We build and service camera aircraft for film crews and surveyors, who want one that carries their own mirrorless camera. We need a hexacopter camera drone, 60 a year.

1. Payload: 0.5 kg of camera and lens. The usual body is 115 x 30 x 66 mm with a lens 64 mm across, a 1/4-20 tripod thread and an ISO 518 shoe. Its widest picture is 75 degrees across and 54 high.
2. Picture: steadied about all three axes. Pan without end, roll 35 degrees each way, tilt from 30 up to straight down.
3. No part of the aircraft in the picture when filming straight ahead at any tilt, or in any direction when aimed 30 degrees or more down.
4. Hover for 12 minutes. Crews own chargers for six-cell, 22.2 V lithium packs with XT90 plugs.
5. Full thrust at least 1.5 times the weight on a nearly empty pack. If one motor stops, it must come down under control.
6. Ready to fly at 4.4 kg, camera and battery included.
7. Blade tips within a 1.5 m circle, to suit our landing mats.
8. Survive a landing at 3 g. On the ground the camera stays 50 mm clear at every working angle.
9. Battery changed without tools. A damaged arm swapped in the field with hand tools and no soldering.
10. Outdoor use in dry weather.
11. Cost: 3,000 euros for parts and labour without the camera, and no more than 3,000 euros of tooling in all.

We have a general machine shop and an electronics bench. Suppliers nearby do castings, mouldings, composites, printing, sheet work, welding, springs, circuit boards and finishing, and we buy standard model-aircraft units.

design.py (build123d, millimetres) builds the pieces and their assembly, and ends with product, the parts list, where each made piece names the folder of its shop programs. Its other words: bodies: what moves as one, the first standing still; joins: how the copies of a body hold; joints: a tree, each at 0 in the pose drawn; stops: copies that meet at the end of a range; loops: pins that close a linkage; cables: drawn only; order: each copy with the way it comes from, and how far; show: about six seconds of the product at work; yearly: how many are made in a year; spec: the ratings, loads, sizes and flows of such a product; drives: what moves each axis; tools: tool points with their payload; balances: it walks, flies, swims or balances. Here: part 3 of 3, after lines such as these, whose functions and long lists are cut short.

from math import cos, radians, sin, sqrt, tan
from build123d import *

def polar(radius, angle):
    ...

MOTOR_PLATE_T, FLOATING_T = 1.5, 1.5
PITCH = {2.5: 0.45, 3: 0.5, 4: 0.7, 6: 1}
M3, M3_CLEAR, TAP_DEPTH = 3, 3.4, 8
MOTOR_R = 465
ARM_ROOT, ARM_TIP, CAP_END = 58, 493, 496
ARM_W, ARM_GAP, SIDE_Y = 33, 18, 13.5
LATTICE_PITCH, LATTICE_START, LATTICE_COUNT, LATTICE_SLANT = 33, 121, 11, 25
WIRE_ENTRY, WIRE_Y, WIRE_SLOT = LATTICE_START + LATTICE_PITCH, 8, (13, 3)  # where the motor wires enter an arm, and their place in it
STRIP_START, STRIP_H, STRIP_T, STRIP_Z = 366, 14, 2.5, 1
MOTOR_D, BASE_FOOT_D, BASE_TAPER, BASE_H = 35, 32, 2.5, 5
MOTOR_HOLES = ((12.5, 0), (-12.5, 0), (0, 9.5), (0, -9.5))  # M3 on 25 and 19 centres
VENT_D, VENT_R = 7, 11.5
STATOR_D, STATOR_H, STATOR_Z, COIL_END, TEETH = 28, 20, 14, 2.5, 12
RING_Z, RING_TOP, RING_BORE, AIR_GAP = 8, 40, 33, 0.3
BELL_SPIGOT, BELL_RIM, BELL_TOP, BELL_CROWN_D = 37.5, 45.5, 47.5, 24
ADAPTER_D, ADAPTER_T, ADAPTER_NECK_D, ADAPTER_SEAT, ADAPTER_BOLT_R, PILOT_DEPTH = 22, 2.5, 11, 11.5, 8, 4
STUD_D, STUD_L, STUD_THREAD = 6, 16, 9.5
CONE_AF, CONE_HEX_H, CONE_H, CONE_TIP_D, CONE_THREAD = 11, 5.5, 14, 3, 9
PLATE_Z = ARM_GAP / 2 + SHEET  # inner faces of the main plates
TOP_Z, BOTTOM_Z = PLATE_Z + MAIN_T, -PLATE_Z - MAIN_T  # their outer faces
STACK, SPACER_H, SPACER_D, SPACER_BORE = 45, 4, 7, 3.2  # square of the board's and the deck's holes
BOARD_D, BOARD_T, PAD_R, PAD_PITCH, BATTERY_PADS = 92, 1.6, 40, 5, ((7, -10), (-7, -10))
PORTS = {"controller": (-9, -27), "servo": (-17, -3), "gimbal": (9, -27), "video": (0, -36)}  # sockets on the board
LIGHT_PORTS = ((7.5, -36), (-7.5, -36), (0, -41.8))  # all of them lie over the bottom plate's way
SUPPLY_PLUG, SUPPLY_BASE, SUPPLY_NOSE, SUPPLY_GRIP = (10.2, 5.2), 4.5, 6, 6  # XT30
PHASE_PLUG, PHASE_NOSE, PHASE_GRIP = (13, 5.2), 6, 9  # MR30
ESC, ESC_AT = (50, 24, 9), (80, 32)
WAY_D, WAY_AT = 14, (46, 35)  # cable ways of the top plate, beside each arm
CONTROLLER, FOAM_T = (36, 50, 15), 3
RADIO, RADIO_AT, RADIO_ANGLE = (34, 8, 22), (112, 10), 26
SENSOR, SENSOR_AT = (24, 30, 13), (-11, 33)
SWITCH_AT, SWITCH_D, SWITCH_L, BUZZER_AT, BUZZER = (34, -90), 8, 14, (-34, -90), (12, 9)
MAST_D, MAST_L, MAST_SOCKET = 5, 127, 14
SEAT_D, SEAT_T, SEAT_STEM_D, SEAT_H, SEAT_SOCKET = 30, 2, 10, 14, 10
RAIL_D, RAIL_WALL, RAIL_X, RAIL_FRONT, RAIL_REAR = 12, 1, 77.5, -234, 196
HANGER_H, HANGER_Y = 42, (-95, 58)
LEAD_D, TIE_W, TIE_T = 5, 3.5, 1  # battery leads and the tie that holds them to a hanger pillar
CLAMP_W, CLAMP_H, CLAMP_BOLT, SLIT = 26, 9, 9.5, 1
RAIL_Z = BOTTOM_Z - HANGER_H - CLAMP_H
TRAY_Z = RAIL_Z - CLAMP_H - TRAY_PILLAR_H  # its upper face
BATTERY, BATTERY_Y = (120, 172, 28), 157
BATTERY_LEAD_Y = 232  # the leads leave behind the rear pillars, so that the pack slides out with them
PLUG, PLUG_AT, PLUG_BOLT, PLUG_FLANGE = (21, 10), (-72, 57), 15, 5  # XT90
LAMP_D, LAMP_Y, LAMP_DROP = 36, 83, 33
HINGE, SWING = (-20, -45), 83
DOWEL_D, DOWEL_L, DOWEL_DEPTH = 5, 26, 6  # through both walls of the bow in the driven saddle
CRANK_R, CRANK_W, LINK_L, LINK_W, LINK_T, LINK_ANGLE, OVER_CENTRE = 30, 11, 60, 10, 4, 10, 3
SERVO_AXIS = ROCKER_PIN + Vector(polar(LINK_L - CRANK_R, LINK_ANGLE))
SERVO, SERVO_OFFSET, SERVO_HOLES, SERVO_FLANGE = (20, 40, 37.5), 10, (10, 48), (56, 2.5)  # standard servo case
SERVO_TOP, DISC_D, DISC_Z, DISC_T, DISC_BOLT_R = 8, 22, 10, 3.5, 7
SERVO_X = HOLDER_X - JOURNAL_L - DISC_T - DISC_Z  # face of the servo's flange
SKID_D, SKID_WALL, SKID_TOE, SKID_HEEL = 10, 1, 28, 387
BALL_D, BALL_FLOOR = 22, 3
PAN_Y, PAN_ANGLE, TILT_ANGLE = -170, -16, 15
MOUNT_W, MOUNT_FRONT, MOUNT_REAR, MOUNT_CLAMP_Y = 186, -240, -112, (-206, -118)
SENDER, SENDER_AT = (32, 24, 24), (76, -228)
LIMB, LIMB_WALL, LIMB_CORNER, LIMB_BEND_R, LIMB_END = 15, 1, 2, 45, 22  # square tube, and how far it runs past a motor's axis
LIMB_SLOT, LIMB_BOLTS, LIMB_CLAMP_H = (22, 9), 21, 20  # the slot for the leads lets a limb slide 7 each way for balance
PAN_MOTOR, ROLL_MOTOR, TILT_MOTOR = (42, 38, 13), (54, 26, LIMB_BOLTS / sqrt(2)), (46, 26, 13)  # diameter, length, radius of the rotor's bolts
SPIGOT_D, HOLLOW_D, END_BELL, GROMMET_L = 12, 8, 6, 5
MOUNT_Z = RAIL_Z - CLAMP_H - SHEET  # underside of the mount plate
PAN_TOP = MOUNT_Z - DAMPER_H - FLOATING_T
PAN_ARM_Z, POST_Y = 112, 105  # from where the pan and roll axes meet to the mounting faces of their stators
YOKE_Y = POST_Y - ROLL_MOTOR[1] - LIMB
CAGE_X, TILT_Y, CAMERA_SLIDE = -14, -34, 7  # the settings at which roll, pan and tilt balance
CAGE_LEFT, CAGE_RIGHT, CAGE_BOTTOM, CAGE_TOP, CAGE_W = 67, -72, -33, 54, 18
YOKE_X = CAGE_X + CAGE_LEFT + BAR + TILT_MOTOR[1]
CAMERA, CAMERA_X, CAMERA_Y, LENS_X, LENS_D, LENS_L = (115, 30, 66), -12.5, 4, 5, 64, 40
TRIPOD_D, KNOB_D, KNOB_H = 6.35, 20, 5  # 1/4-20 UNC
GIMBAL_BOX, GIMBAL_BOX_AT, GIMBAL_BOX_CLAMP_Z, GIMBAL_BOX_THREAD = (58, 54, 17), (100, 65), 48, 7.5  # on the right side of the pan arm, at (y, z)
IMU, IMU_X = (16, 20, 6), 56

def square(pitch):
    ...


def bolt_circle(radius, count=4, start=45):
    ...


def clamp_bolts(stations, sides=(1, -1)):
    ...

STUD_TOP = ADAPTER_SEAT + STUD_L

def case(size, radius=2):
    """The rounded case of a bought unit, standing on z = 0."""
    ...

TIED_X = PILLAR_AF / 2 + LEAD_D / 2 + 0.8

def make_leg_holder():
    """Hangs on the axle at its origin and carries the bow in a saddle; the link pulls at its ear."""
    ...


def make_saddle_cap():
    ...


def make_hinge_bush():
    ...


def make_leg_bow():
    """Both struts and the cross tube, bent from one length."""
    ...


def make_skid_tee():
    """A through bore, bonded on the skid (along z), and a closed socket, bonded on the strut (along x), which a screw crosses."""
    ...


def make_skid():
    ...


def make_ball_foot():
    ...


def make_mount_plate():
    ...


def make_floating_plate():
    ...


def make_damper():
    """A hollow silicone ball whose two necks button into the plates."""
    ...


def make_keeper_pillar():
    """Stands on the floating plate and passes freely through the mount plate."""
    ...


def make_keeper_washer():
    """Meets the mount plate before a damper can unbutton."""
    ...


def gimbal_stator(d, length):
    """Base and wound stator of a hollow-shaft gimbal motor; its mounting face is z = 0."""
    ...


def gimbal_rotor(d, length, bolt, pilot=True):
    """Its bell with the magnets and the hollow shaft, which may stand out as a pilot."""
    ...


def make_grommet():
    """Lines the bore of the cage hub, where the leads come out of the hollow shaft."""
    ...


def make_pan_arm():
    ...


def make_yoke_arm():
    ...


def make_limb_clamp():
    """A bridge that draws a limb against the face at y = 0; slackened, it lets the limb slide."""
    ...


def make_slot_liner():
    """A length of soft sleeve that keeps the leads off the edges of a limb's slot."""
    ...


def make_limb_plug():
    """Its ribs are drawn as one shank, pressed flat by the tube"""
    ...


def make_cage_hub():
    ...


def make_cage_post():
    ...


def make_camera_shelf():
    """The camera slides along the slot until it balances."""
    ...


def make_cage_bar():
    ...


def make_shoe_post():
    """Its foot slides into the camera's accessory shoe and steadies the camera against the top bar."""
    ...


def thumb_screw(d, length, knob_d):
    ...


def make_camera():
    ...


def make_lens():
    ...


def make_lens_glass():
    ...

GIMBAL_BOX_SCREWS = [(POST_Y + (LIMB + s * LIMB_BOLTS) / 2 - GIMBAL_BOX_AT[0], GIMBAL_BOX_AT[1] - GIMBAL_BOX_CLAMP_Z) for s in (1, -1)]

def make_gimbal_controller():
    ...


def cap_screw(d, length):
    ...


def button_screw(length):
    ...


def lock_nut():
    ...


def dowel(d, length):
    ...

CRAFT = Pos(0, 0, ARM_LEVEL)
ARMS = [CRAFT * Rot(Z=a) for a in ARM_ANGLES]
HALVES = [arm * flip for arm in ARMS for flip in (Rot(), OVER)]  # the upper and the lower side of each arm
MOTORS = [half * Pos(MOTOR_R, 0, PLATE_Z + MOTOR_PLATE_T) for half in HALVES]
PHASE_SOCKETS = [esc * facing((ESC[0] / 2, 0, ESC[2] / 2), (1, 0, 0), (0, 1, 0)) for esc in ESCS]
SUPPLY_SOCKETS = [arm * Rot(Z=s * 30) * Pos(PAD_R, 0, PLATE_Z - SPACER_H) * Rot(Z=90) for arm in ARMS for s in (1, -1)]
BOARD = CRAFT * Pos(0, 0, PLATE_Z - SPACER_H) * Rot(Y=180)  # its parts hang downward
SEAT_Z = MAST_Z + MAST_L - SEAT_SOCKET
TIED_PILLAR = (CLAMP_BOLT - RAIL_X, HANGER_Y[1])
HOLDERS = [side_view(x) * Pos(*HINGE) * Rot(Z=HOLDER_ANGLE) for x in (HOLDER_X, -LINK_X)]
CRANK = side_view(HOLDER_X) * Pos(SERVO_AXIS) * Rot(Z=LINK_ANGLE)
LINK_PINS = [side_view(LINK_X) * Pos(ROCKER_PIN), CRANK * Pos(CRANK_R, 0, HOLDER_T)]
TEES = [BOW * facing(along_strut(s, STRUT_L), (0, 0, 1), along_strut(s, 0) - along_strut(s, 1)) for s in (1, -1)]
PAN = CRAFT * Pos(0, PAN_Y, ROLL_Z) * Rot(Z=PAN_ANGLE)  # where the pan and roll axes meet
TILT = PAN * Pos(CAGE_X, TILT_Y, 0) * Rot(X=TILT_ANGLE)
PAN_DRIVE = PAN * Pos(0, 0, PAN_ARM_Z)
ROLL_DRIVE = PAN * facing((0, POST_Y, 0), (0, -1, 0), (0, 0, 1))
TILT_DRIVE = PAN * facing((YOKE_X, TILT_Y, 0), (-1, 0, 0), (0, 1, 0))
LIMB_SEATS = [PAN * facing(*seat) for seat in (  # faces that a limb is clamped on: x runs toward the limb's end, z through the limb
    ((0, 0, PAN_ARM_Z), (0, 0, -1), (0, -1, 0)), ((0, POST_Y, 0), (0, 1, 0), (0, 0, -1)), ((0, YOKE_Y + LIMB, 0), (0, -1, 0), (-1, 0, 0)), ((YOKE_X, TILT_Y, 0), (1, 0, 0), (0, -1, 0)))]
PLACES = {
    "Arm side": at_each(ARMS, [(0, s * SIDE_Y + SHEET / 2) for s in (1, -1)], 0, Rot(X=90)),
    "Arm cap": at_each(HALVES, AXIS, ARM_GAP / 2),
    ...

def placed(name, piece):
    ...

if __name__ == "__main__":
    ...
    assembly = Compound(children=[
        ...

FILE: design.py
        *placed("Hinge bush", make_hinge_bush()),  # Hinge bush
        *placed("Leg holder", make_leg_holder()),  # Leg holder
        *placed("Saddle dowel", dowel(DOWEL_D, DOWEL_L)),  # Saddle dowel
        *placed("Saddle cap", make_saddle_cap()),  # Saddle cap
        *placed("Saddle screw", button_screw(18)),  # Saddle screw
        *placed("Leg bow", make_leg_bow()),  # Leg bow
        *placed("Skid tee", make_skid_tee()),  # Skid tee
        *placed("Tee screw", button_screw(25)),  # Tee screw
        *placed("Tee nut", lock_nut()),  # Tee nut
        *placed("Skid", make_skid()),  # Skid
        *placed("Ball foot", make_ball_foot()),  # Ball foot
        *placed("Mount plate", make_mount_plate()),  # Mount plate
        *placed("Mount bolt", cap_screw(M3, 25)),  # Mount bolt
        *placed("Mount nut", lock_nut()),  # Mount nut
        *placed("Video sender", case(SENDER, 3)),  # Video sender
        *placed("Damper", make_damper()),  # Damper
        *placed("Floating plate", make_floating_plate()),  # Floating plate
        *placed("Keeper pillar", make_keeper_pillar()),  # Keeper pillar
        *placed("Keeper washer", make_keeper_washer()),  # Keeper washer
        *placed("Keeper screw", button_screw(8)),  # Keeper screw
        *placed("Pan stator", gimbal_stator(*PAN_MOTOR[:2])),  # Pan stator
        *placed("Pan rotor", gimbal_rotor(*PAN_MOTOR)),  # Pan rotor
        *placed("Pan rotor screw", button_screw(6)),  # Pan rotor screw
        *placed("Pan arm", make_pan_arm()),  # Pan arm
        *placed("Gimbal controller", make_gimbal_controller()),  # Gimbal controller
        *placed("Roll stator", gimbal_stator(*ROLL_MOTOR[:2])),  # Roll stator
        *placed("Roll rotor", gimbal_rotor(*ROLL_MOTOR, pilot=False)),  # Roll rotor
        *placed("Yoke arm", make_yoke_arm()),  # Yoke arm
        *placed("Limb clamp", make_limb_clamp()),  # Limb clamp
        *placed("Limb screw", button_screw(25)),  # Limb screw
        *placed("Slot liner", make_slot_liner()),  # Slot liner
        *placed("Limb plug", make_limb_plug()),  # Limb plug
        *placed("Tilt stator", gimbal_stator(*TILT_MOTOR[:2])),  # Tilt stator
        *placed("Tilt rotor", gimbal_rotor(*TILT_MOTOR)),  # Tilt rotor
        *placed("Tilt rotor screw", button_screw(10)),  # Tilt rotor screw
        *placed("Grommet", make_grommet()),  # Grommet
        *placed("Cage hub", make_cage_hub()),  # Cage hub
        *placed("Cage post", make_cage_post()),  # Cage post
        *placed("Camera shelf", make_camera_shelf()),  # Camera shelf
        *placed("Shelf screw", button_screw(10)),  # Shelf screw
        *placed("Cage bar", make_cage_bar()),  # Cage bar
        *placed("Bar screw", button_screw(8)),  # Bar screw
        *placed("Gimbal sensor", case(IMU, 1.5)),  # Gimbal sensor
        *placed("Camera", make_camera()),  # Camera
        *placed("Lens", make_lens()),  # Lens
        *placed("Lens glass", make_lens_glass()),  # Lens glass
        *placed("Camera screw", thumb_screw(TRIPOD_D, 9, KNOB_D)),  # Camera screw
        *placed("Shoe post", make_shoe_post()),  # Shoe post
        *placed("Shoe screw", thumb_screw(4, 10, 14)),  # Shoe screw
    ])


# ================================================================ pieces
ALLOY, STRONG_ALLOY = "aluminium 6061-T6", "aluminium 7075-T6"
BLACK, BRIGHT, BRONZE = "#1b1b1d anodised aluminium", "aluminium", "#6e5d48 anodised aluminium"
LIFT_MOTOR = "brushless outrunner motor 2820, 400 rpm/V, 25 V 22 A, two ball bearings, dynamically balanced"
RETRACT_SERVO = "retract servo 6.5 V 2 A, 3 N m, 200 degrees, metal gears 250:1, two ball bearings, potentiometer, with disc horn"
PAN_UNIT = "brushless gimbal motor 42 x 38, 12 V 1 A, two bearings, 12-way slip ring, absolute magnetic encoder"
ROLL_UNIT = "brushless gimbal motor 4808, 12 V 1 A, two bearings, hollow shaft, absolute magnetic encoder"
TILT_UNIT = "brushless gimbal motor 4108, 12 V 1 A, two bearings, hollow shaft, absolute magnetic encoder"
RECEIVER_UNIT = "2.4 GHz radio-control receiver 5 V"
TELEMETRY_UNIT = "433 MHz telemetry radio 5 V with its helical SMA aerial"
CAMERA_UNIT = "mirrorless camera with 16-50 mm lens and its own battery"


def made(name, material, finish, **more):
    return {"folder": name.lower().replace(" ", "_"), "material": material, "finish": finish, **more}


def unit(name, grams, finish, material, **more):
    return {"bought": name, "grams": grams, "finish": finish, "material": material, **more}


def thread(d, start, end, male=False, pitch=None):
    return {"male": male, "d": d, "pitch": pitch or PITCH[d], "from": start, "to": end}


def motor_threads(holes, z, inward):
    return [thread(M3, (*p, z), (*p, z + inward * (END_BELL - 0.5))) for p in holes]


PIECES = {
    "Arm side": made("Arm side", STRONG_ALLOY, BLACK),
    "Arm cap": made("Arm cap", ALLOY, BLACK),
    "Motor plate": made("Motor plate", ALLOY, BLACK),
    "Arm end": made("Arm end", ALLOY, BLACK),
    "Arm pillar": made("Arm pillar", ALLOY, BLACK),
    "Cap screw": {"bought": "ISO7380 M3x6"},
    "Tip screw": {"bought": "ISO7380 M3x8"},
    "Root block": made("Root block", ALLOY, BLACK),
    "Root bolt": {"bought": "ISO4762 M3x30", "finish": "blackened steel"},
    "Root nut": {"bought": "ISO10511 M3"},
    "Light strip": unit("white LED strip 12 V 2.5 W in silicone sleeve, self-adhesive", 8, "#fffff0 plastic", "silicone"),
    "Arm edging": unit("rubber edging strip for 1.2 sheet", 0.4, "black rubber", "rubber EPDM"),
    "Wire guide": made("Wire guide", "foam", "dark grey foam"),
    "Motor base": unit(LIFT_MOTOR, 18, BRIGHT, "aluminium", threads=[thread(M3, (*p, 0), (*p, BASE_H)) for p in MOTOR_HOLES]),
    "Motor screw": {"bought": "ISO7380 M3x6"},
    "Lead sleeve": unit("silicone grommet sleeve for a 7 mm hole", 0.13, "black rubber", "silicone"),
    "Stator core": unit(LIFT_MOTOR, 36, "#4d5a4c paint", "electrical steel M270-35A"),
    "Stator coils": unit(LIFT_MOTOR, 17, "copper", "copper"),
    "Flux ring": unit(LIFT_MOTOR, 50, "black paint", "steel"),
    "Bell": unit(LIFT_MOTOR, 22, BRIGHT, "aluminium", threads=[thread(2.5, (*p, BELL_TOP), (*p, RING_TOP)) for p in bolt_circle(ADAPTER_BOLT_R)]),
    "Prop adapter": unit("bolt-on propeller adapter M6 for a 35 mm outrunner", 5.8, BRIGHT, "aluminium", threads=[thread(STUD_D, (0, 0, STUD_TOP), (0, 0, STUD_TOP - STUD_THREAD), male=True)]),
    "Adapter screw": {"bought": "ISO4762 M2.5x8"},
    "Upper propeller": unit("carbon propeller 14 x 4.7 anticlockwise, bore 6", 20, "#3a3026 plastic", "carbon fibre"),
    "Lower propeller": unit("carbon propeller 14 x 4.7 clockwise, bore 6", 20, "#3a3026 plastic", "carbon fibre"),
    "Prop washer": {"bought": "ISO7089 M6"},
    "Cone nut": unit("propeller cone nut M6", 1.9, BRIGHT, "aluminium", threads=[thread(STUD_D, (0, 0, 0), (0, 0, CONE_THREAD))]),
    "Top plate": made("Top plate", STRONG_ALLOY, BLACK),
    "Bottom plate": made("Bottom plate", STRONG_ALLOY, BLACK),  # the same sheet as the top plate; it takes the landing's moment from the cheek's two feet
    "Plate edging": unit("rubber edging strip for 1.5 sheet", 0.9, "black rubber", "rubber EPDM"),
    "Plate grommet": unit("rubber grommet for a 14 mm hole in 1.5 sheet", 0.25, "black rubber", "rubber EPDM"),
    "Centre pillar": made("Centre pillar", ALLOY, BRIGHT),
    "Centre screw": {"bought": "ISO7380 M3x6"},
    "Power board": made("Power board", "FR4", "black plastic"),
    "Board spacer": made("Board spacer", "acetal (POM)", "white plastic"),
    "Board screw": {"bought": "ISO7380 M3x14"},
    "Speed controller": unit("brushless speed controller 6S 40 A, opto-coupled, sleeved, with MR30 motor socket", 26, "#b5231a plastic", "FR4"),
    "Phase plug": unit("MR30 three-pole plug 30 A", 1.5, "black plastic", "PA6"),
    "Supply socket": unit("XT30UPB board socket 30 A", 1, "black plastic", "PA6"),
    "Supply plug": unit("XT30U plug 30 A", 1, "black plastic", "PA6"),
    "Foam pad": made("Foam pad", "foam", "dark grey foam"),
    "Flight controller": unit("flight controller 5 V 2 W with gyroscopes, accelerometers and barometer", 30, "#c9c2b0 plastic", "ABS"),
    "Receiver": unit(RECEIVER_UNIT, 8, "#4fae5c plastic", "ABS"),
    "Aerial": unit(RECEIVER_UNIT, 1, "black plastic", "PVC"),
    "Telemetry radio": unit(TELEMETRY_UNIT, 10, "black plastic", "ABS"),
    "Telemetry aerial": unit(TELEMETRY_UNIT, 4, "black plastic", "PVC"),
    "Power sensor": unit("Hall current and voltage sensor 30 V 200 A with XT90 socket", 18, "black plastic", "ABS"),
    "Sensor plug": unit("XT90 plug 90 A", 7, "black plastic", "PA6"),
    "Safety switch": unit("lit safety push button 5 V, M8 x 1", 3, "#b5231a plastic", "PA6", threads=[thread(SWITCH_D, (0, 0, 0), (0, 0, -SWITCH_L), male=True, pitch=1)]),
    "Switch nut": {"bought": "ISO4035 M8x1"},
    "Buzzer": unit("buzzer 5 V", 2, "black plastic", "ABS"),
    "Deck pillar": made("Deck pillar", ALLOY, BRIGHT),
    "Deck": made("Deck", ALLOY, BLACK),
    "Deck screw": {"bought": "ISO7380 M3x8"},
    "Mast foot": made("Mast foot", ALLOY, BRONZE),
    "Foot screw": {"bought": "ISO7380 M3x6"},
    "Mast": unit(f"carbon fibre rod {MAST_D} x {MAST_L}", 3.9, "#1b1b1d plastic", "carbon fibre"),
    "Mast grub screw": {"bought": "ISO4026 M3x4"},
    "Antenna seat": made("Antenna seat", ALLOY, BRIGHT),
    "Antenna": unit("satellite receiver and compass puck 5 V", 22, "#4a4036 plastic", "ABS"),
    "Rail": unit(f"roll-wrapped carbon fibre tube 12 x 1 x {RAIL_REAR - RAIL_FRONT}", 23, "#1b1b1d plastic", "carbon fibre"),
    "Rail plug": unit("ribbed end plug for tube 12 x 1", 0.4, "black plastic", "LDPE"),
    "Rail clamp": made("Rail clamp", ALLOY, BLACK),
    "Hanger pillar": made("Hanger pillar", ALLOY, BRONZE),
    "Hanger screw": {"bought": "ISO7380 M3x8"},
    "Hanger bolt": {"bought": "ISO4762 M3x25", "finish": "blackened steel"},
    "Cable tie": unit("cable tie 3.5 x 100", 0.2, "black plastic", "PA6", flexible=True),
    "Tray bolt": {"bought": "ISO4762 M3x25", "finish": "blackened steel"},
    "Tray nut": {"bought": "ISO10511 M3"},
    "Tray pillar": made("Tray pillar", ALLOY, BRONZE),
    "Tray screw": {"bought": "ISO7380 M3x8"},
    "Battery tray": made("Battery tray", ALLOY, BLACK),
    "Battery pad": made("Battery pad", "foam", "dark grey foam"),
    "Battery": unit("lithium polymer battery 6S 22.2 V 8 Ah 25 C with balance lead, protection and thermistor", 1100, "#3c4048 plastic", "lithium polymer"),
    "Strap": unit("hook-and-loop strap 20 x 400", 6, "#3a2420 fabric", "fabric", flexible=True),
    "Battery socket": unit("XT90 panel socket 90 A with brass M3 inserts", 9, "#f2cf1d plastic", "PA6", threads=[thread(M3, (s * PLUG_BOLT, 0, 0), (s * PLUG_BOLT, 0, PLUG_FLANGE)) for s in (1, -1)]),
    "Battery plug": unit("XT90 anti-spark plug 90 A", 7, "#f2cf1d plastic", "PA6"),
    "Socket screw": {"bought": "ISO7380 M3x6"},
    "Status lamp": unit("LED status lamp 5 V 1 W in an opal globe, self-adhesive", 14, "#fff6c8 plastic", "PC"),
    "Servo cheek": made("Servo cheek", ALLOY, BLACK),
    "Hinge bracket": made("Hinge bracket", ALLOY, BLACK),
    "Cheek screw": {"bought": "ISO7380 M3x8"},
    "Servo case": unit(RETRACT_SERVO, 56, "black plastic", "PA6"),
    "Servo output": unit(RETRACT_SERVO, 5, "aluminium", "aluminium", threads=[thread(M3, (s * DISC_BOLT_R, 0, DISC_Z + DISC_T), (s * DISC_BOLT_R, 0, DISC_Z)) for s in (1, -1)]),
    "Servo screw": {"bought": "ISO7380 M3x25"},
    "Servo grommet": unit("rubber servo grommet with brass eyelet for M3", 0.3, "black rubber", "rubber"),
    "Servo spacer": made("Servo spacer", ALLOY, BLACK),
    "Stop pin": unit("hardened and ground dowel pin ISO 8734 4 m6 x 16", 1.6, "steel", "bearing steel 100Cr6"),
    "Crank": made("Crank", ALLOY, BRIGHT),
    "Crank hub": made("Crank hub", ALLOY, BRIGHT),
    "Crank bush": unit("flanged polymer plain bearing 20 x 23 x 11, 80 MPa", 2.2, "dark grey plastic", "PA6-GF30"),
    "Crank screw": {"bought": "ISO7380 M3x20"},
    "Link": made("Link", ALLOY, BRIGHT),
    "Link pin": made("Link pin", "phosphor bronze", "bronze"),
    "Link clip": {"bought": "DIN6799 3.2"},
    "Hinge axle": made("Hinge axle", "stainless steel 420", "stainless steel"),
    "Axle clip": {"bought": "DIN6799 3.2"},
    "Hinge bush": made("Hinge bush", "phosphor bronze", "bronze"),
    "Leg holder": made("Leg holder", ALLOY, BLACK),
    "Saddle dowel": {"bought": "ISO2338 5x26"},
    "Saddle cap": made("Saddle cap", ALLOY, BLACK),
    "Saddle screw": {"bought": "ISO7380 M3x18"},
    "Leg bow": made("Leg bow", ALLOY, BLACK),
    "Skid tee": made("Skid tee", "PA12", "black plastic"),
    "Tee screw": {"bought": "ISO7380 M3x25"},
    "Tee nut": {"bought": "ISO10511 M3"},
    "Skid": unit(f"roll-wrapped carbon fibre tube 10 x 1 x {SKID_TOE + SKID_HEEL + 2 * BALL_FLOOR}", 18.5, "#1b1b1d plastic", "carbon fibre"),
    "Ball foot": made("Ball foot", "rubber EPDM", "black rubber"),
    "Mount plate": made("Mount plate", ALLOY, BLACK),
    "Mount bolt": {"bought": "ISO4762 M3x25", "finish": "blackened steel"},
    "Mount nut": {"bought": "ISO10511 M3"},
    "Video sender": unit("5.8 GHz video sender 12 V 3 W with patch aerial", 24, "#4a4036 plastic", "ABS"),
    "Damper": unit("silicone ball damper 17 x 21, hard, 300 g", 2.5, "#1c2438 rubber", "silicone"),
    "Floating plate": made("Floating plate", ALLOY, BLACK),
    "Keeper pillar": made("Keeper pillar", ALLOY, BLACK),
    "Keeper washer": made("Keeper washer", ALLOY, BLACK),
    "Keeper screw": {"bought": "ISO7380 M3x8"},
    "Pan stator": unit(PAN_UNIT, 60, "#54482f paint", "aluminium", threads=motor_threads(square(LIMB_BOLTS), 0, 1)),
    "Pan rotor": unit(PAN_UNIT, 40, "#54482f paint", "aluminium", threads=motor_threads(bolt_circle(PAN_MOTOR[2]), PAN_MOTOR[1], -1)),
    "Pan rotor screw": {"bought": "ISO7380 M3x6"},
    "Pan arm": made("Pan arm", ALLOY, BLACK),
    "Gimbal controller": unit("three-axis brushless gimbal controller 12 V 3 A with three encoder inputs", 28, "black plastic", "ABS", threads=[thread(M3, (*p, 0), (*p, GIMBAL_BOX_THREAD)) for p in GIMBAL_BOX_SCREWS]),
    "Roll stator": unit(ROLL_UNIT, 72, "black paint", "aluminium", threads=motor_threads(square(LIMB_BOLTS), 0, 1)),
    "Roll rotor": unit(ROLL_UNIT, 52, "black paint", "aluminium", threads=motor_threads(bolt_circle(ROLL_MOTOR[2]), ROLL_MOTOR[1], -1)),
    "Yoke arm": made("Yoke arm", ALLOY, BLACK),
    "Limb clamp": made("Limb clamp", ALLOY, BLACK),
    "Limb screw": {"bought": "ISO7380 M3x25"},
    "Slot liner": unit("silicone sleeve 16 x 0.8 x 15", 0.7, "black rubber", "silicone"),
    "Limb plug": unit("ribbed end plug for square tube 15 x 1", 0.6, "black plastic", "LDPE"),
    "Tilt stator": unit(TILT_UNIT, 54, "#54482f paint", "aluminium", threads=motor_threads(square(LIMB_BOLTS), 0, 1)),
    "Tilt rotor": unit(TILT_UNIT, 38, "#54482f paint", "aluminium", threads=motor_threads(bolt_circle(TILT_MOTOR[2]), TILT_MOTOR[1], -1)),
    "Tilt rotor screw": {"bought": "ISO7380 M3x10"},
    "Grommet": unit("rubber grommet 12 x 5, bore 8", 0.4, "black rubber", "rubber"),
    "Cage hub": made("Cage hub", ALLOY, BLACK),
    "Cage post": made("Cage post", ALLOY, BLACK),
    "Camera shelf": made("Camera shelf", ALLOY, BLACK),
    "Shelf screw": {"bought": "ISO7380 M3x10"},
    "Cage bar": made("Cage bar", ALLOY, BLACK),
    "Bar screw": {"bought": "ISO7380 M3x8"},

    "Gimbal sensor": unit("gimbal inertial sensor 5 V", 3, "black plastic", "ABS"),
    "Camera": unit(CAMERA_UNIT, 285, "#26221f plastic", "ABS", threads=[thread(TRIPOD_D, (LENS_X, 0, CAGE_BOTTOM), (LENS_X, 0, CAGE_BOTTOM + 7.5), pitch=1.27)]),
    "Lens": unit(CAMERA_UNIT, 104, "#6b6055 paint", "ABS"),
    "Lens glass": unit(CAMERA_UNIT, 12, "#0b0e14 plastic", "glass"),
    "Camera screw": unit("knurled camera screw 1/4-20 x 9", 7, "aluminium", "aluminium", threads=[thread(TRIPOD_D, (0, 0, 0), (0, 0, -9), male=True, pitch=1.27)]),
    "Shoe post": made("Shoe post", ALLOY, BLACK),
    "Shoe screw": unit("knurled thumb screw M4 x 10", 3, "black paint", "aluminium", threads=[thread(4, (0, 0, 0), (0, 0, -10), male=True)]),
}


def point(frame, x=0, y=0, z=0):
    return [round(v, 3) for v in (frame * Pos(x, y, z)).position]


def way(frame, x, y, z):
    return [round(v, 4) for v in (frame * Pos(x, y, z)).position - frame.position]


def every(*names):
    return [f"{name}-{k + 1}" for name in names for k in range(len(PLACES[name]))]


def share(name, k, among):
    """The copies of a piece that belong to the k-th of so many like units."""
    count = len(PLACES[name]) // among
    return every(name)[k * count:(k + 1) * count]


def propeller_of(k):
    return f"{('Upper', 'Lower')[k % 2]} propeller-{k // 2 + 1}"


# ================================================================ bodies and joints
ROTOR_NAMES = [f"{arm} {level} rotor" for arm in ("right", "left", "rear") for level in ("upper", "lower")]
ROTOR_PIECES = ("Bell", "Flux ring", "Prop adapter", "Adapter screw", "Prop washer", "Cone nut")
LINK_PIN = ("Link pin", "Link clip")


def on_seats(*seats):
    """Clamps, screws, liner and plug at those of the limbs' four seats."""
    return [c for k in seats for c in every("Limb clamp")[2 * k:2 * k + 2] + every("Limb screw")[4 * k:4 * k + 4] + [f"Slot liner-{k + 1}", f"Limb plug-{k + 1}"]]


BOX_CLAMP, BOX_SCREWS = every("Limb clamp")[-1:], every("Limb screw")[-2:]
BODIES = {
    "frame": ["Bottom plate-1"],
    **{rotor: [c for name in ROTOR_PIECES for c in share(name, k, 6)] + [propeller_of(k)] for k, rotor in enumerate(ROTOR_NAMES)},
    "undercarriage": every("Leg holder", "Hinge bush", "Saddle dowel", "Saddle cap", "Saddle screw", "Leg bow", "Skid tee", "Tee screw", "Tee nut", "Skid", "Ball foot") + [f"{n}-1" for n in LINK_PIN],
    "crank": every("Servo output", "Crank", "Crank hub", "Crank screw") + [f"{n}-2" for n in LINK_PIN],
    "link": every("Link"),
    "pan arm": every("Pan arm", "Pan stator", "Gimbal controller", "Roll stator") + on_seats(0, 1) + BOX_CLAMP + BOX_SCREWS,
    "roll yoke": every("Yoke arm", "Roll rotor", "Tilt stator") + on_seats(2, 3),
    "camera cage": every("Cage hub", "Tilt rotor", "Tilt rotor screw", "Cage post", "Camera shelf", "Shelf screw", "Cage bar", "Bar screw", "Gimbal sensor", "Camera", "Lens", "Lens glass",
                         "Camera screw", "Shoe post", "Shoe screw", "Grommet"),
}


def hinge(name, on, moves, frame, axis, **more):
    return {"name": name, "type": "hinge", "on": on, "moves": moves, "at": point(frame), "axis": way(frame, *axis), **more}


JOINTS = [
    *[hinge(rotor, "frame", rotor, motor, (0, 0, 1)) for rotor, motor in zip(ROTOR_NAMES, MOTORS)],
    hinge("retract", "frame", "crank", CRANK, (0, 0, 1), range=[0, 180 + OVER_CENTRE]),
    hinge("link pin", "crank", "link", LINK_PINS[1], (0, 0, 1)),
    hinge("leg hinge", "frame", "undercarriage", PLACES["Hinge axle"][0], (0, 0, 1), range=[-SWING, 0], lifted=True),
    hinge("pan", "frame", "pan arm", PAN_DRIVE, (0, 0, 1)),
    hinge("roll", "pan arm", "roll yoke", ROLL_DRIVE, (0, 0, 1), range=[-35, 35]),
    hinge("tilt", "roll yoke", "camera cage", TILT_DRIVE, (0, 0, -1), range=[-30 - TILT_ANGLE, 90 - TILT_ANGLE]),
]
# A rotor motor gives 0.024 N m/A, 13.5 A for good and 22 A for seconds. An upper rotor hovers at 5,200 rpm and 0.16 N m; full throttle on a spent pack takes 7,700 rpm, 0.35 N m and 15 A,
# and lifts 30 N at each arm, 1.8 times the weight; a fresh pack lifts 38 N. Every rotor turns anticlockwise as seen from its nut, so that the propeller's drag tightens it.
# The crank is at dead centre with the legs up, and past centre against its pin with the legs down. The link works on a lever of 34 mm: 20 N on each heel
# put 380 N in it and a drifting landing 670 N, which the crank's hub passes into the cheek; the dowel in the saddle bears the bow's 14 N m without friction.
# The gimbal's centre of mass lies on each of its axes; the limbs slide under their clamps to trim pan and roll, the camera in its slots to trim tilt.
DRIVES = [
    *[{"joint": rotor, "by": [f"Stator coils-{k + 1}", f"Flux ring-{k + 1}"], "rated": 0.32, "peak": 0.53, "speed": 46000} for k, rotor in enumerate(ROTOR_NAMES)],
    {"joint": "retract", "by": ["Servo case-1", "Servo output-1"], "rated": 1.5, "peak": 3, "speed": 45},
    {"joint": "pan", "by": ["Pan rotor-1", "Pan stator-1"], "rated": 0.2, "peak": 0.28, "speed": 90},
    {"joint": "roll", "by": ["Roll stator-1", "Roll rotor-1"], "rated": 0.2, "peak": 0.27, "speed": 90},
    {"joint": "tilt", "by": ["Tilt stator-1", "Tilt rotor-1"], "rated": 0.12, "peak": 0.18, "speed": 90},
]


def pairs(first, second, how):
    """Joins each copy of the first piece to the copy of the second that it belongs to."""
    many, few = every(first), every(second)
    return [[c, few[k * len(few) // len(many)], how] for k, c in enumerate(many)]


JOINS = [
    *pairs("Lead sleeve", "Motor base", "press"),
    *[[cap, side, "glue"] for a in range(3) for cap in share("Arm cap", a, 3) for side in share("Arm side", a, 3)],  # epoxy fills the play of the tabs, so that sides and caps bend as one box
    *[[cap, f"Arm end-{a + 1}", "glue"] for a in range(3) for cap in share("Arm cap", a, 3)],
    *[[guide, side, "glue"] for a in range(3) for guide in share("Wire guide", a, 3) for side in share("Arm side", a, 3)],
    *pairs("Arm edging", "Arm side", "snap"), *pairs("Plate edging", "Bottom plate", "snap"), *pairs("Plate grommet", "Top plate", "snap"), *pairs("Servo grommet", "Servo case", "snap"),
    *pairs("Supply socket", "Power board", "solder"),
    *[[strip, side, "glue"] for k, strip in enumerate(every("Light strip")) for side in share("Arm side", k, 3)],
    *[[c, "Bottom plate-1", "glue"] for c in every("Speed controller", "Receiver", "Telemetry radio", "Power sensor", "Buzzer")],  # stuck on with foam tape, which can be peeled off
    *pairs("Antenna", "Antenna seat", "glue"), *pairs("Status lamp", "Battery tray", "glue"), *pairs("Video sender", "Mount plate", "glue"), *pairs("Gimbal sensor", "Camera shelf", "glue"),  # foam tape too
    *pairs("Foam pad", "Top plate", "glue"), *pairs("Flight controller", "Foam pad", "glue"), *pairs("Battery pad", "Battery tray", "glue"),  # the pads are self-adhesive
    *pairs("Antenna seat", "Mast", "glue"),
    *pairs("Lens glass", "Lens", "glue"),  # the lens is sold with its glass under a retaining ring
    *[[c, f"Rail-{k % 2 + 1}", "clamp"] for k, c in enumerate(every("Rail clamp"))],
    *pairs("Strap", "Battery", "tie"), *pairs("Strap", "Battery tray", "tie"),  # drawn tight and closed by hook and loop
    *pairs("Battery plug", "Battery socket", "press"), *pairs("Sensor plug", "Power sensor", "press"),  # held by their sprung contacts and pulled by hand
    *pairs("Supply plug", "Supply socket", "press"), *pairs("Phase plug", "Speed controller", "press"),  # likewise
    *pairs("Stop pin", "Servo cheek", "press"), *pairs("Hinge bush", "Leg holder", "press"), ["Saddle dowel-1", "Leg holder-1", "press"],
    *pairs("Crank bush", "Servo cheek", "press"), ["Link pin-1", "Leg holder-1", "press"], ["Link pin-2", "Crank-1", "press"],
    *pairs("Saddle cap", "Leg bow", "clamp"), *pairs("Skid tee", "Leg bow", "glue"), *pairs("Skid", "Skid tee", "glue"), *pairs("Ball foot", "Skid", "press"),
    *pairs("Rail plug", "Rail", "press"), ["Cable tie-1", f"Hanger pillar-{clamp_bolts(HANGER_Y).index(TIED_PILLAR) + 1}", "tie"],
    *pairs("Grommet", "Cage hub", "press"),
    *[[c, limb, "press"] for name in ("Slot liner", "Limb plug") for k, limb in enumerate(("Pan arm-1", "Yoke arm-1")) for c in share(name, k, 2)],
    *[[c, "Yoke arm-1" if c in on_seats(2, 3) else "Pan arm-1", "clamp"] for c in every("Limb clamp")],
    *pairs("Damper", "Mount plate", "snap"), *pairs("Damper", "Floating plate", "snap"),
]


# ================================================================ order of assembly
# Screws in metal threads, but for the two thumb screws, are set with medium thread lock. Bolts that pinch thin tube get 0.4 N m on the rails and the gimbal's limbs, and 0.6 N m on the leg bow.
# The root bolts get 1.2 N m, so that the arms don't slip between the main plates. The battery is plugged in last.
# All soldering is done on the bench: the power board gets its sockets and its two battery leads, the speed controllers their plugs. On the aircraft they are only plugged.
# A motor gets its plug on the finished arm, after its bare wires have been drawn through lead sleeve, wire guides and edging.
# The undercarriage's cheek and bracket go on as one, lined up by their axle, before their screws are tightened.
X, Y, Z, NX, NY, NZ = (1, 0, 0), (0, 1, 0), (0, 0, 1), (-1, 0, 0), (0, -1, 0), (0, 0, -1)


def place_of(copy):
    name, _, number = copy.rpartition("-")
    return PLACES[name][int(number) - 1]


def put(copies, direction=Z, travel=30, frame=None):
    """Steps that bring copies in along a direction of their own, or of the frame named."""
    ways = {}
    for copy in every(copies) if isinstance(copies, str) else copies:
        ways.setdefault(tuple(way(frame or place_of(copy), *direction)), []).append(copy)
    return [{"put": together, "from": side, "travel": travel} for side, together in ways.items()]


def start(*copies):
    return [{"put": list(copies)}]


def group(name, steps, frame, direction, travel):
    return [{"group": name, "steps": steps}, {"put": ["@" + name], "from": way(frame, *direction), "travel": travel}]


def motor_steps(k):
    mine = lambda *names: [c for name in names for c in share(name, k, 6)]
    return (start(*mine("Motor base", "Stator core", "Stator coils", "Flux ring", "Bell")) + put(mine("Motor plate"), NZ, 10) + put(mine("Motor screw"), Z, 12) + put(mine("Lead sleeve"), NZ, 12)
            + put(mine("Prop adapter"), Z, 10) + put(mine("Adapter screw")))


def arm_steps(a):
    upper, lower = 2 * a, 2 * a + 1
    pillars = share("Arm pillar", a, 3)
    sides = [step for k in (upper, lower) for step in group(f"side {k + 1}", start(f"Arm side-{k + 1}") + put([f"Arm edging-{k + 1}"], Z, 5), ARMS[a], Z, 30)]
    return (start(f"Arm cap-{lower + 1}") + put(pillars[:2]) + put(share("Cap screw", lower, 6), Z, 12)
            + group(f"motor {lower + 1}", motor_steps(lower), MOTORS[lower], Z, 20) + put(pillars[2:]) + put(share("Tip screw", lower, 6), Z, 12)
            + sides + put([f"Arm end-{a + 1}", f"Root block-{a + 1}", *share("Wire guide", a, 3)], Y) + put([f"Arm cap-{upper + 1}"], Z, 10) + put(share("Cap screw", upper, 6), Z, 12)
            + group(f"motor {upper + 1}", motor_steps(upper), MOTORS[upper], Z, 20) + put(share("Tip screw", upper, 6), Z, 12) + put([f"Light strip-{a + 1}"], X, 135))


def skid_steps(s):
    return (put([f"Skid tee-{s + 1}"], NX, 45) + put([f"Skid-{s + 1}"], Z, 50) + put(share("Tee screw", s, 2)) + put(share("Tee nut", s, 2), Z, 12) + put(share("Ball foot", s, 2), NZ, 20))


def rail_steps(s):
    return start(f"Rail-{s + 1}") + [step for clamp in every("Rail clamp")[s::2] for step in put([clamp], Y, RAIL_REAR - RAIL_FRONT, CRAFT)] + put(share("Rail plug", s, 2), Z, 12)


def holder_steps(s):
    driven = put(["Saddle dowel-1"], Z, 20) + put(["Link pin-1"], Z, 12) if s == 0 else []
    return start(f"Leg holder-{s + 1}") + put([f"Hinge bush-{s + 1}"], NZ, 12) + driven


def limb_steps(name, k):
    return start(f"{name}-1") + put(share("Slot liner", k, 2), Z, 20) + put(share("Limb plug", k, 2), Z, 10)


def clamp_steps(seat):
    mine = on_seats(seat)
    return put(mine[:2], Y, 20) + put(mine[2:6])


BOARD_STEPS = start("Power board-1") + put("Supply socket", Z, 10)
TOP_STEPS = start("Top plate-1") + put("Plate grommet", Z, 5) + put("Board spacer", NZ) + group("board", BOARD_STEPS, CRAFT, NZ, 30) + put("Deck pillar") + put("Board screw")
MAST_STEPS = start("Deck-1") + put("Mast foot") + put("Foot screw") + put("Mast") + put("Mast grub screw") + put("Antenna seat") + put("Antenna")
SERVO_STEPS = start("Servo case-1", "Servo output-1") + put("Servo grommet", NZ, 6)
CRANK_STEPS = start("Crank-1") + put(["Link pin-2"], Z, 12) + put("Crank hub", NZ, 10)
RETRACT_STEPS = (start("Servo cheek-1") + put("Stop pin") + put("Crank bush", Z, 15) + put("Servo spacer", NZ) + group("servo", SERVO_STEPS, CRAFT, NX, 30) + put("Servo screw")
                 + group("crank", CRANK_STEPS, CRAFT, X, 20) + put("Crank screw") + put("Hinge axle", Z, 120) + put("Hinge bracket", NZ)
                 + [step for s in range(2) for step in group(f"holder {s + 1}", holder_steps(s), CRAFT, (1 - 2 * s, 0, 0), 30)] + put("Axle clip", NX, 12) + put("Link") + put("Link clip", NX, 12))
TRAY_STEPS = start("Battery tray-1") + put("Tray pillar") + put("Tray screw") + put("Battery socket") + put("Socket screw") + put("Status lamp", NZ) + put("Battery pad")
RAIL_STEPS = (start("Mount plate-1") + group("left rail", rail_steps(0), CRAFT, Z, 30) + group("right rail", rail_steps(1), CRAFT, Z, 30)
              + put("Mount bolt") + put("Mount nut") + put("Hanger pillar") + put("Hanger bolt") + group("tray", TRAY_STEPS, CRAFT, NZ, 70) + put("Tray bolt") + put("Tray nut", Z, 12) + put("Video sender"))
PAN_STEPS = (start("Pan stator-1", "Pan rotor-1") + put("Floating plate") + put("Pan rotor screw") + put("Keeper pillar") + put(every("Keeper screw")[:4], Z, 12) + put("Damper")
             + group("pan limb", limb_steps("Pan arm", 0), LIMB_SEATS[0], Z, 20) + clamp_steps(0) + put("Gimbal controller") + put(BOX_CLAMP, Y, 20) + put(BOX_SCREWS))
CAMERA_STEPS = start("Camera-1", "Lens-1", "Lens glass-1") + put("Shoe post", Y)
GIMBAL_STEPS = (start("Roll stator-1", "Roll rotor-1") + group("yoke limb", limb_steps("Yoke arm", 1), LIMB_SEATS[2], Z, 20) + clamp_steps(2)
                + group("cage", start("Tilt stator-1", "Tilt rotor-1") + put("Cage hub", NZ) + put("Tilt rotor screw") + put("Grommet", Z, 10)
                        + put("Camera shelf", NZ) + put("Cage post", X) + put("Shelf screw") + put("Gimbal sensor", Z, 100) + group("camera", CAMERA_STEPS, TILT, Z, 100) + put("Camera screw")
                        + put("Cage bar") + put("Bar screw") + put("Shoe screw"), PAN, NX, 20) + clamp_steps(3)
                + group("pan drive", PAN_STEPS, PAN, Y, 40) + clamp_steps(1))
BOW_STEPS = start("Leg bow-1") + skid_steps(0) + skid_steps(1)
ORDER = (
    start("Bottom plate-1") + put("Plate edging", Z, 5) + put("Centre pillar") + put(every("Centre screw")[3:]) + put("Safety switch") + put("Switch nut") + put("Power sensor")
    + group("retract", RETRACT_STEPS, CRAFT, NZ, 30) + put("Cheek screw")
    + put(every("Speed controller", "Buzzer"))
    + [step for a in range(3) for step in group(f"arm {a + 1}", arm_steps(a), CRAFT, Z, 40)]
    + group("top", TOP_STEPS, CRAFT, Z, 30) + put(every("Centre screw")[:3]) + put("Root bolt", Z, 40) + put("Root nut", Z, 10)
    + put("Phase plug", Z, 8) + put("Supply plug", Z, 10) + put("Sensor plug", NZ, 12)
    + put("Foam pad") + put("Flight controller") + group("mast", MAST_STEPS, CRAFT, Z, 30) + put("Deck screw") + put(every("Receiver", "Aerial")) + put(every("Telemetry radio", "Telemetry aerial"), Z, 70, CRAFT)
    + group("rails", RAIL_STEPS, CRAFT, NZ, 120) + put("Hanger screw")
    + [{"group": "bow", "steps": BOW_STEPS}, {"put": ["@bow"], "path": [way(HOLDERS[0], DOWEL_L - DOWEL_DEPTH + 1, 0, 0), [0, 0, -100]]}] + put("Saddle cap", Y, 30) + put("Saddle screw")
    + group("gimbal", GIMBAL_STEPS, CRAFT, NZ, 40) + put("Keeper washer", Z, 10) + put(every("Keeper screw")[4:], Z, 12)
    + put("Battery", Y, 180) + [{"put": every("Strap"), "in_place": "threaded"}, {"put": ["Cable tie-1"], "in_place": "tied"}]
    + put("Upper propeller") + put("Lower propeller", NZ) + put("Prop washer") + put("Cone nut") + put("Battery plug", NZ)
)

# ================================================================ cables
# Rails and their loads:
#   22.2 V, 32 A in hover, 77 to 95 A at full throttle, 132 A while all rotors speed up: battery > XT90 plug (the only full isolation) > power sensor > XT90 plug > power board, on 10 AWG;
#       power board > XT30 plugs > six 40 A speed controllers, on 16 AWG; each controller > MR30 plug > its motor, on three 18 AWG phase wires (22 A peak, sensorless, electrical braking only).
#   5 V, 2 A, regulator U1 > flight controller, which feeds the receiver, telemetry radio, antenna puck, status lamp and buzzer, and reads the power sensor.
#   6.5 V, 2 A, regulator U2 > retract servo; its signal and the gimbal's come from the flight controller across the power board.
#   12 V, 3 A, regulator U3 > slip ring > gimbal controller > pan, roll and tilt motors (1 A each at their peak) and the sensor in the cage.
#       Each gimbal motor's lead has six cores: three phases, and 5 V, ground and signal of its encoder, by which the controller homes and limits that axis.
#   12 V, 2 A, regulator U4 > video sender and three light strips.
#   Each regulator has a fuse at its input. The motors' rail has no fuse, as is usual in flight: the speed controllers limit it, and the pack has its own protection.
#   The safety switch is an input of the flight controller: until it is pressed, and after it is pressed again, no speed controller gets a signal.
RED, DARK, PALE = "#c8321e rubber", "black rubber", "#a89478 rubber"


def via(frame, *points, body="frame"):
    """Points of a cable's way; a second triple gives its direction there."""
    return [[body, point(frame, *p[:3]), *([way(frame, *p[3:])] if p[3:] else [])] for p in points]


def cable(d, finish, *runs):
    return {"d": d, "finish": finish, "through": [p for run in runs for p in run]}


def port(name):
    """Where a lead leaves its plug on the power board."""
    return via(BOARD, (*PORTS[name], BOARD_T + 1, *Z))


def phase_wire(k, n):
    side, level = (-1) ** k, (n - 1) * 2.5
    vent_x, vent_y = Vector(polar(VENT_R, 135)).X + (1.4, -0.7, -0.7)[n], Vector(polar(VENT_R, 135)).Y + (0, 1.2, -1.2)[n]
    return cable(2.2, (RED, DARK, DARK)[n],
                 via(PHASE_SOCKETS[k], (side * (n - 1) * 3.5, 0, PHASE_GRIP, *Z)), via(ARMS[k // 2], (WIRE_ENTRY - 18, side * (25 + n), side * level - 1), (WIRE_ENTRY, side * SIDE_Y, side * level)),
                 via(HALVES[k], (WIRE_ENTRY + 30, WIRE_Y, level, *X), (MOTOR_R - 60, WIRE_Y, level, *X), (MOTOR_R - 24, vent_y, level - 2, *X), (MOTOR_R + vent_x, vent_y, ARM_GAP / 2, *Z),
                     (MOTOR_R + vent_x, vent_y, PLATE_Z + MOTOR_PLATE_T + STATOR_Z - COIL_END, *Z)))


def esc_supply(k, n):
    """From its plug on top of the frame, in a loop down through a grommet."""
    side, across, top = (-1) ** k, n - 0.5, SUPPLY_BASE + SUPPLY_NOSE + SUPPLY_GRIP
    way_x, way_y = WAY_AT[0] - 3 * across, side * (WAY_AT[1] + 2 * across)
    return cable(3, (DARK, RED)[(n + k) % 2], via(SUPPLY_SOCKETS[k], (side * across * PAD_PITCH, 0, top, *Z)),
                 via(ARMS[k // 2], (way_x - 5, way_y - side * 7, PLATE_Z - SPACER_H + top + 9, 0.6, side * 0.8, 0), (way_x, way_y, TOP_Z + 8, *NZ), (way_x, way_y, PLATE_Z - 4, *NZ),
                     (ESC_AT[0] - ESC[0] / 2, side * (ESC_AT[1] + 2 + 5 * across), ESC[2] / 2 - PLATE_Z, *X)))


SOCKET_Z = TOP_Z + FOAM_T + CONTROLLER[2] / 2
SOCKET_X, SOCKET_Y = CONTROLLER[0] / 2 - 1.5, CONTROLLER[1] / 2 - 1.5
SIGNAL_SOCKETS = ((-10, -SOCKET_Y, SOCKET_Z, *Y), (-SOCKET_X, 4, SOCKET_Z, *X), (SOCKET_X, 4, SOCKET_Z, *NX), (10, -SOCKET_Y, SOCKET_Z, *Y), (-10, SOCKET_Y, SOCKET_Z, *NY), (10, SOCKET_Y, SOCKET_Z, *NY))


def esc_signal(k):
    side = (-1) ** k
    return cable(1.5, DARK, via(ARMS[k // 2], (ESC_AT[0] - ESC[0] / 2, side * 41, ESC[2] / 2 - PLATE_Z, *NX), (WAY_AT[0] + 1, side * (WAY_AT[1] + 4), PLATE_Z, *Z), (WAY_AT[0] - 12, side * (WAY_AT[1] + 1), SOCKET_Z)), via(CRAFT, SIGNAL_SOCKETS[k]))


def light_lead(a):
    last, under = LATTICE_START + 7 * LATTICE_PITCH, 2.5 - PLATE_Z
    below_board = (((-20, -33, under),), ((20, -33, under), (36, -27, under + 3)), ((9, -34, under), (19, -16, under, *Y), (14, 30, under)))[a]
    return cable(1.5, RED, via(BOARD, (*LIGHT_PORTS[a], BOARD_T + 1, *Z)), via(CRAFT, *below_board),
                 via(ARMS[a], (ARM_ROOT, WIRE_Y, -6, *X), (ARM_ROOT + 60, WIRE_Y, 5, *X), (last - 14, WIRE_Y, 5, *X), (last + 1, SIDE_Y, STRIP_Z + 1), (STRIP_START, SIDE_Y + 2.2, STRIP_Z, *X)))


def battery_leads(s, finish):
    x, z = SENSOR_AT[0] + 5 * s, BOTTOM_Z - SENSOR[2] / 2
    socket_x, tied = PLUG_AT[0] + 5 * s, (TIED_PILLAR[0] + TIED_X, TIED_PILLAR[1] + s * (LEAD_D / 2 + 0.1))
    return [cable(LEAD_D, finish, via(CRAFT, (s * BATTERY_PADS[0][0], BATTERY_PADS[0][1], PLATE_Z - SPACER_H - BOARD_T, *NZ), (x, SENSOR_AT[1] - SENSOR[1] / 2 - 12, z, *Y))),
            cable(LEAD_D, finish, via(CRAFT, (x, SENSOR_AT[1] + SENSOR[1] / 2, z, *Y), (x - 20, tied[1] + 6 + 3 * s, z - 3 - 3 * s, *NX), (*tied, RAIL_Z + CLAMP_H + 6, *NZ), (*tied, RAIL_Z - CLAMP_H, *NZ),
                                     (socket_x, PLUG_AT[1], TRAY_Z + 10, *NZ))),
            cable(LEAD_D, finish, via(CRAFT, (socket_x, PLUG_AT[1], TRAY_Z - 24, *NZ), (socket_x - 2, PLUG_AT[1] + 18, TRAY_Z - 41, *Y), (-78 + 3 * s, 112, TRAY_Z - 22), (-82 + 3 * s, 160, TRAY_Z + 12),
                                     (-81 + 3 * s, BATTERY_LEAD_Y - 20, TRAY_Z + 16, *Y), (-BATTERY[0] / 2, BATTERY_LEAD_Y - 3 * s, TRAY_Z + 16, *X)))]


BOX_X, BOX_FRONT, BOX_BOTTOM, BOX_TOP = -(LIMB + GIMBAL_BOX[2]) / 2, GIMBAL_BOX_AT[0] - GIMBAL_BOX[0] / 2, GIMBAL_BOX_AT[1] - GIMBAL_BOX[1] / 2, GIMBAL_BOX_AT[1] + GIMBAL_BOX[1] / 2


def roll_way(x, z):
    """From the gimbal controller through the roll motor's hollow shaft, and along the yoke."""
    back = POST_Y + LIMB
    return (via(PAN, (BOX_X + 2 * x, back + 4 + z, BOX_BOTTOM, *NZ), (x - 6, back + 12 + z, 20), (x, back + 12, 8 + z, *NZ), (x, back + 2, z, *NY), (x, POST_Y - 4, z, *NY), body="pan arm")
            + via(PAN, (x, YOKE_Y, z, *NY), (12, YOKE_Y - 10 + x, z, *X), (YOKE_X - 42, YOKE_Y - 5 + x, 2 * z, *X), body="roll yoke"))


def cage_lead(d, shift, end):
    """On through the tilt motor's hollow shaft into the cage."""
    outside = YOKE_X + LIMB
    return cable(d, DARK, roll_way(shift, -1.5), via(PAN, (YOKE_X - 14, YOKE_Y - 20, shift - 10), (YOKE_X + LIMB / 2, TILT_Y + 52, shift - 12), (outside + 9, TILT_Y + 26, shift - 7, *NY),
                                                     (outside + 10, TILT_Y + 8, shift, *NY), (outside + 1, TILT_Y, shift, *NX), body="roll yoke"),
                 via(TILT, (CAGE_LEFT, 0, shift, *NX), end, body="camera cage"))


CABLES = [
    *battery_leads(1, RED), *battery_leads(-1, DARK),
    *[esc_supply(k, n) for k in range(6) for n in range(2)],
    *[phase_wire(k, n) for k in range(6) for n in range(3)],
    *[esc_signal(k) for k in range(6)],
    *[light_lead(a) for a in range(3)],
    cable(2, RED, port("controller"), via(CRAFT, (10, -38, -6, *NY), (11, -60, -5), (11, -71, 10, *Z), (8, -56, 27, *Y), (5, -SOCKET_Y, SOCKET_Z, *Y))),  # flight controller
    cable(2, PALE, port("servo"), via(CRAFT, (16, -3, -14, *NZ), (8, 8, -38), (SERVO_X - 24, SERVO_AXIS.X - SERVO[0] / 2, SERVO_AXIS.Y + 24, *Y))),  # retract servo
    cable(3, DARK, port("gimbal"), via(CRAFT, (-9, -28, -14, *NZ), (-8, -60, -36, *NY), (-2, PAN_Y + 24, -58), (-1.5, PAN_Y, PAN_TOP + 10, *NZ), (-1.5, PAN_Y, PAN_TOP, *NZ))),  # to the slip ring
    cable(4, RED, port("video"), via(CRAFT, (0, -36, -12, *NZ), (-18, -44, -24, *NX), (-44, -46, -21, *NX), (-72, -38, -20, *NX), (-92, -50, -30), (-RAIL_X, HANGER_Y[0], -47, *NY),
                                     (-56, -190, -60, *NY), (-56, MOUNT_FRONT + 11, MOUNT_Z, 0.5, -0.5, -0.7), (-20, MOUNT_FRONT + 2, MOUNT_Z - 11, *X),
                                     (SENDER_AT[0] - SENDER[0] / 2, SENDER_AT[1] - 6, MOUNT_Z - 12, *X))),  # video sender
    cable(1.5, DARK, via(CRAFT, (1.5, PAN_Y, PAN_TOP, *Z), (16, PAN_Y, PAN_TOP + 12, *X), (60, PAN_Y, PAN_TOP + 11, *X), (77, PAN_Y - 24, PAN_TOP + 10, *NY),
                         (77, SENDER_AT[1] + SENDER[1] / 2, PAN_TOP + 10, *NY))),  # video from the slip ring
    cable(1.5, DARK, via(CRAFT, (SENSOR_AT[0] - SENSOR[0] / 2, 24, -20, *NX), (-52, 23, -22, *NX), (-63, 20, -12, *Z), (-57, 10, PLATE_Z, *Z), (-SOCKET_X, 10, SOCKET_Z, *X))),  # power sensor
    cable(2, PALE, via(CRAFT, (-2.5, -SOCKET_Y, SOCKET_Z, *NY), (-4, -56, 27, *NY), (-6, -71, 10, *NZ), (-8, -59, -4, *Y), (-11, -41, -10), (-11, -40, -32, *NZ), (-10, -25, -58), (-10, -9, -86),
                       (-9, 10, -97, *Y), (-5, 44, -108), (-3, 57, TRAY_Z), (0, LAMP_Y - 12, TRAY_Z - 4, *Y))),  # status lamp
    cable(1.5, RED, via(CRAFT, (3.6 - RADIO_AT[0], RADIO_AT[1] - 1.8, 4, *X), (-74, -2, 16), (-50, -6, SOCKET_Z), (-SOCKET_X, -6, SOCKET_Z, *X))),  # receiver
    cable(2, DARK, via(CRAFT, (RADIO_AT[0] - 3.6, RADIO_AT[1] - 1.8, 4, *NX), (76, 3, 20), (60, 3, 50), (73, 0, 70), (62, -2, 75), (47, -4, 56), (43, -6, 34), (SOCKET_X, -6, SOCKET_Z, *NX))),  # telemetry radio
    cable(2.5, DARK, via(CRAFT, (-8, BATTERY_Y - BATTERY[1] / 2, -104, *NY), (-8, 50, -128), (10, 42, -157), (44, 40, -155), (76, 40, -149), (85, 42, -136), (72, 44, -124), (44, 46, -123),
                         (30, BATTERY_Y - BATTERY[1] / 2, -108, *Y))),  # the battery's balance lead, its plug tucked back into the pack's sleeve
    cable(1.5, DARK, via(CRAFT, (BUZZER_AT[0] + BUZZER[0] / 2, BUZZER_AT[1], -6, *X), (-12, -80, 2), (-8, -70, 16), (-5, -50, SOCKET_Z + 1, *Y), (-5, -SOCKET_Y, SOCKET_Z, *Y))),  # buzzer
    cable(1.5, RED, via(CRAFT, (*SWITCH_AT, -PLATE_Z - SWITCH_L, *NZ), (SWITCH_AT[0] - 13, SWITCH_AT[1] + 2, -36, *NX), (3, -82, -26, *Z), (0, -78, 8, *Z),
                        (0, -52, SOCKET_Z, *Y), (0, -SOCKET_Y, SOCKET_Z, *Y))),  # safety switch
    cable(2.5, DARK, via(CRAFT, (4, 19, SEAT_Z + SEAT_H, *NZ), (2, 7, SEAT_Z - 14), (5, 2, 165), (5, -2, 140), (8, -5, 112), (20, -14, 98),
                         (27, -20, 76, *NZ), (42, -14, 38, *NZ), (32, -11, SOCKET_Z + 1), (SOCKET_X, -11, SOCKET_Z, *NX))),  # antenna puck
    cable(3, DARK, via(PAN, (0, 0, PAN_ARM_Z + 1, *NZ), (0, 0, PAN_ARM_Z - LIMB, *NZ), (-2, 12, PAN_ARM_Z - 27, *Y), (-10, 48, PAN_ARM_Z - 24), (BOX_X, BOX_FRONT, BOX_TOP - 8, *Y), body="pan arm")),  # from the slip ring
    cable(2.5, DARK, via(PAN, (0, PAN_MOTOR[0] / 2, PAN_ARM_Z + 4, *Y), (-3, 52, PAN_ARM_Z + 2, *Y), (BOX_X + 2, 76, PAN_ARM_Z - 4), (BOX_X, 86, BOX_TOP, *NZ), body="pan arm")),  # pan motor and encoder
    cable(2.5, DARK, via(PAN, (BOX_X, POST_Y - 4, sqrt((ROLL_MOTOR[0] / 2) ** 2 - BOX_X ** 2), *Z), (BOX_X, POST_Y - 6, BOX_BOTTOM, *Z), body="pan arm")),  # roll motor and encoder
    cable(2.5, DARK, roll_way(0, 1.5), via(PAN, (YOKE_X - 8, YOKE_Y - 36, 3), (YOKE_X - 4, TILT_Y + TILT_MOTOR[0] / 2, 2, *NY), body="roll yoke")),  # tilt motor and encoder
    cage_lead(1.5, -1, (IMU_X, 0, CAGE_BOTTOM + IMU[2], *NZ)),  # gimbal sensor
    cage_lead(1.5, 1, (CAMERA_X + CAMERA[0] / 2, CAMERA_Y + CAMERA_SLIDE, 8, *NX)),  # video from the camera
]


def spinning(turns):
    return {rotor: 360 * turns for rotor in ROTOR_NAMES}


product = {
    "name": "Y6 camera hexacopter",
    "yearly": 60,
    "pieces": PIECES,
    "bodies": BODIES,
    "joins": JOINS,
    "joints": JOINTS,
    "loops": [{"between": ["link", "undercarriage"], "at": point(LINK_PINS[0]), "axis": X}],
    "stops": [{"joint": "retract", "at": 180 + OVER_CENTRE, "between": ["Crank-1", "Stop pin-1"]}],
    "drives": DRIVES,
    "tools": [{"on": "Camera shelf-1", "at": point(TILT), "payload_kg": 0.5}],
    "balances": True,
    "cables": CABLES,
    "order": ORDER,
    "show": [
        {"move": {**spinning(3), "pan": 60, "tilt": -35}, "light": True, "seconds": 1.2},
        {"move": {**spinning(7), "pan": -130, "roll": 25, "tilt": 70}, "seconds": 1.6},
        {"move": {**spinning(10), "pan": 20, "roll": -20, "tilt": 0}, "seconds": 1.2},
        {"move": {**spinning(14), "roll": 0, "retract": 180 + OVER_CENTRE}, "seconds": 1.4},
        {"move": {**spinning(16), "pan": 100}, "seconds": 0.8},
        {"move": {**spinning(19), "pan": 0, "retract": 0}, "seconds": 1.2},
    ],
    "spec": {
        "grams": 4400,
        "volts": 22.2, "watts": 700, "run_hours": 0.2,
        "mates": [["Camera screw-1", "1/4-20"]],
        "loads": [
            {"on": "Motor plate-2", "newtons": 38, "way": Z},
            {"on": "Ball foot-2", "newtons": 20, "way": way(TEES[0], *X)},  # a heel's share of a landing at 3 g
            {"joint": "retract", "newton_metres": 3},  # the servo stalled
        ],
    },
}
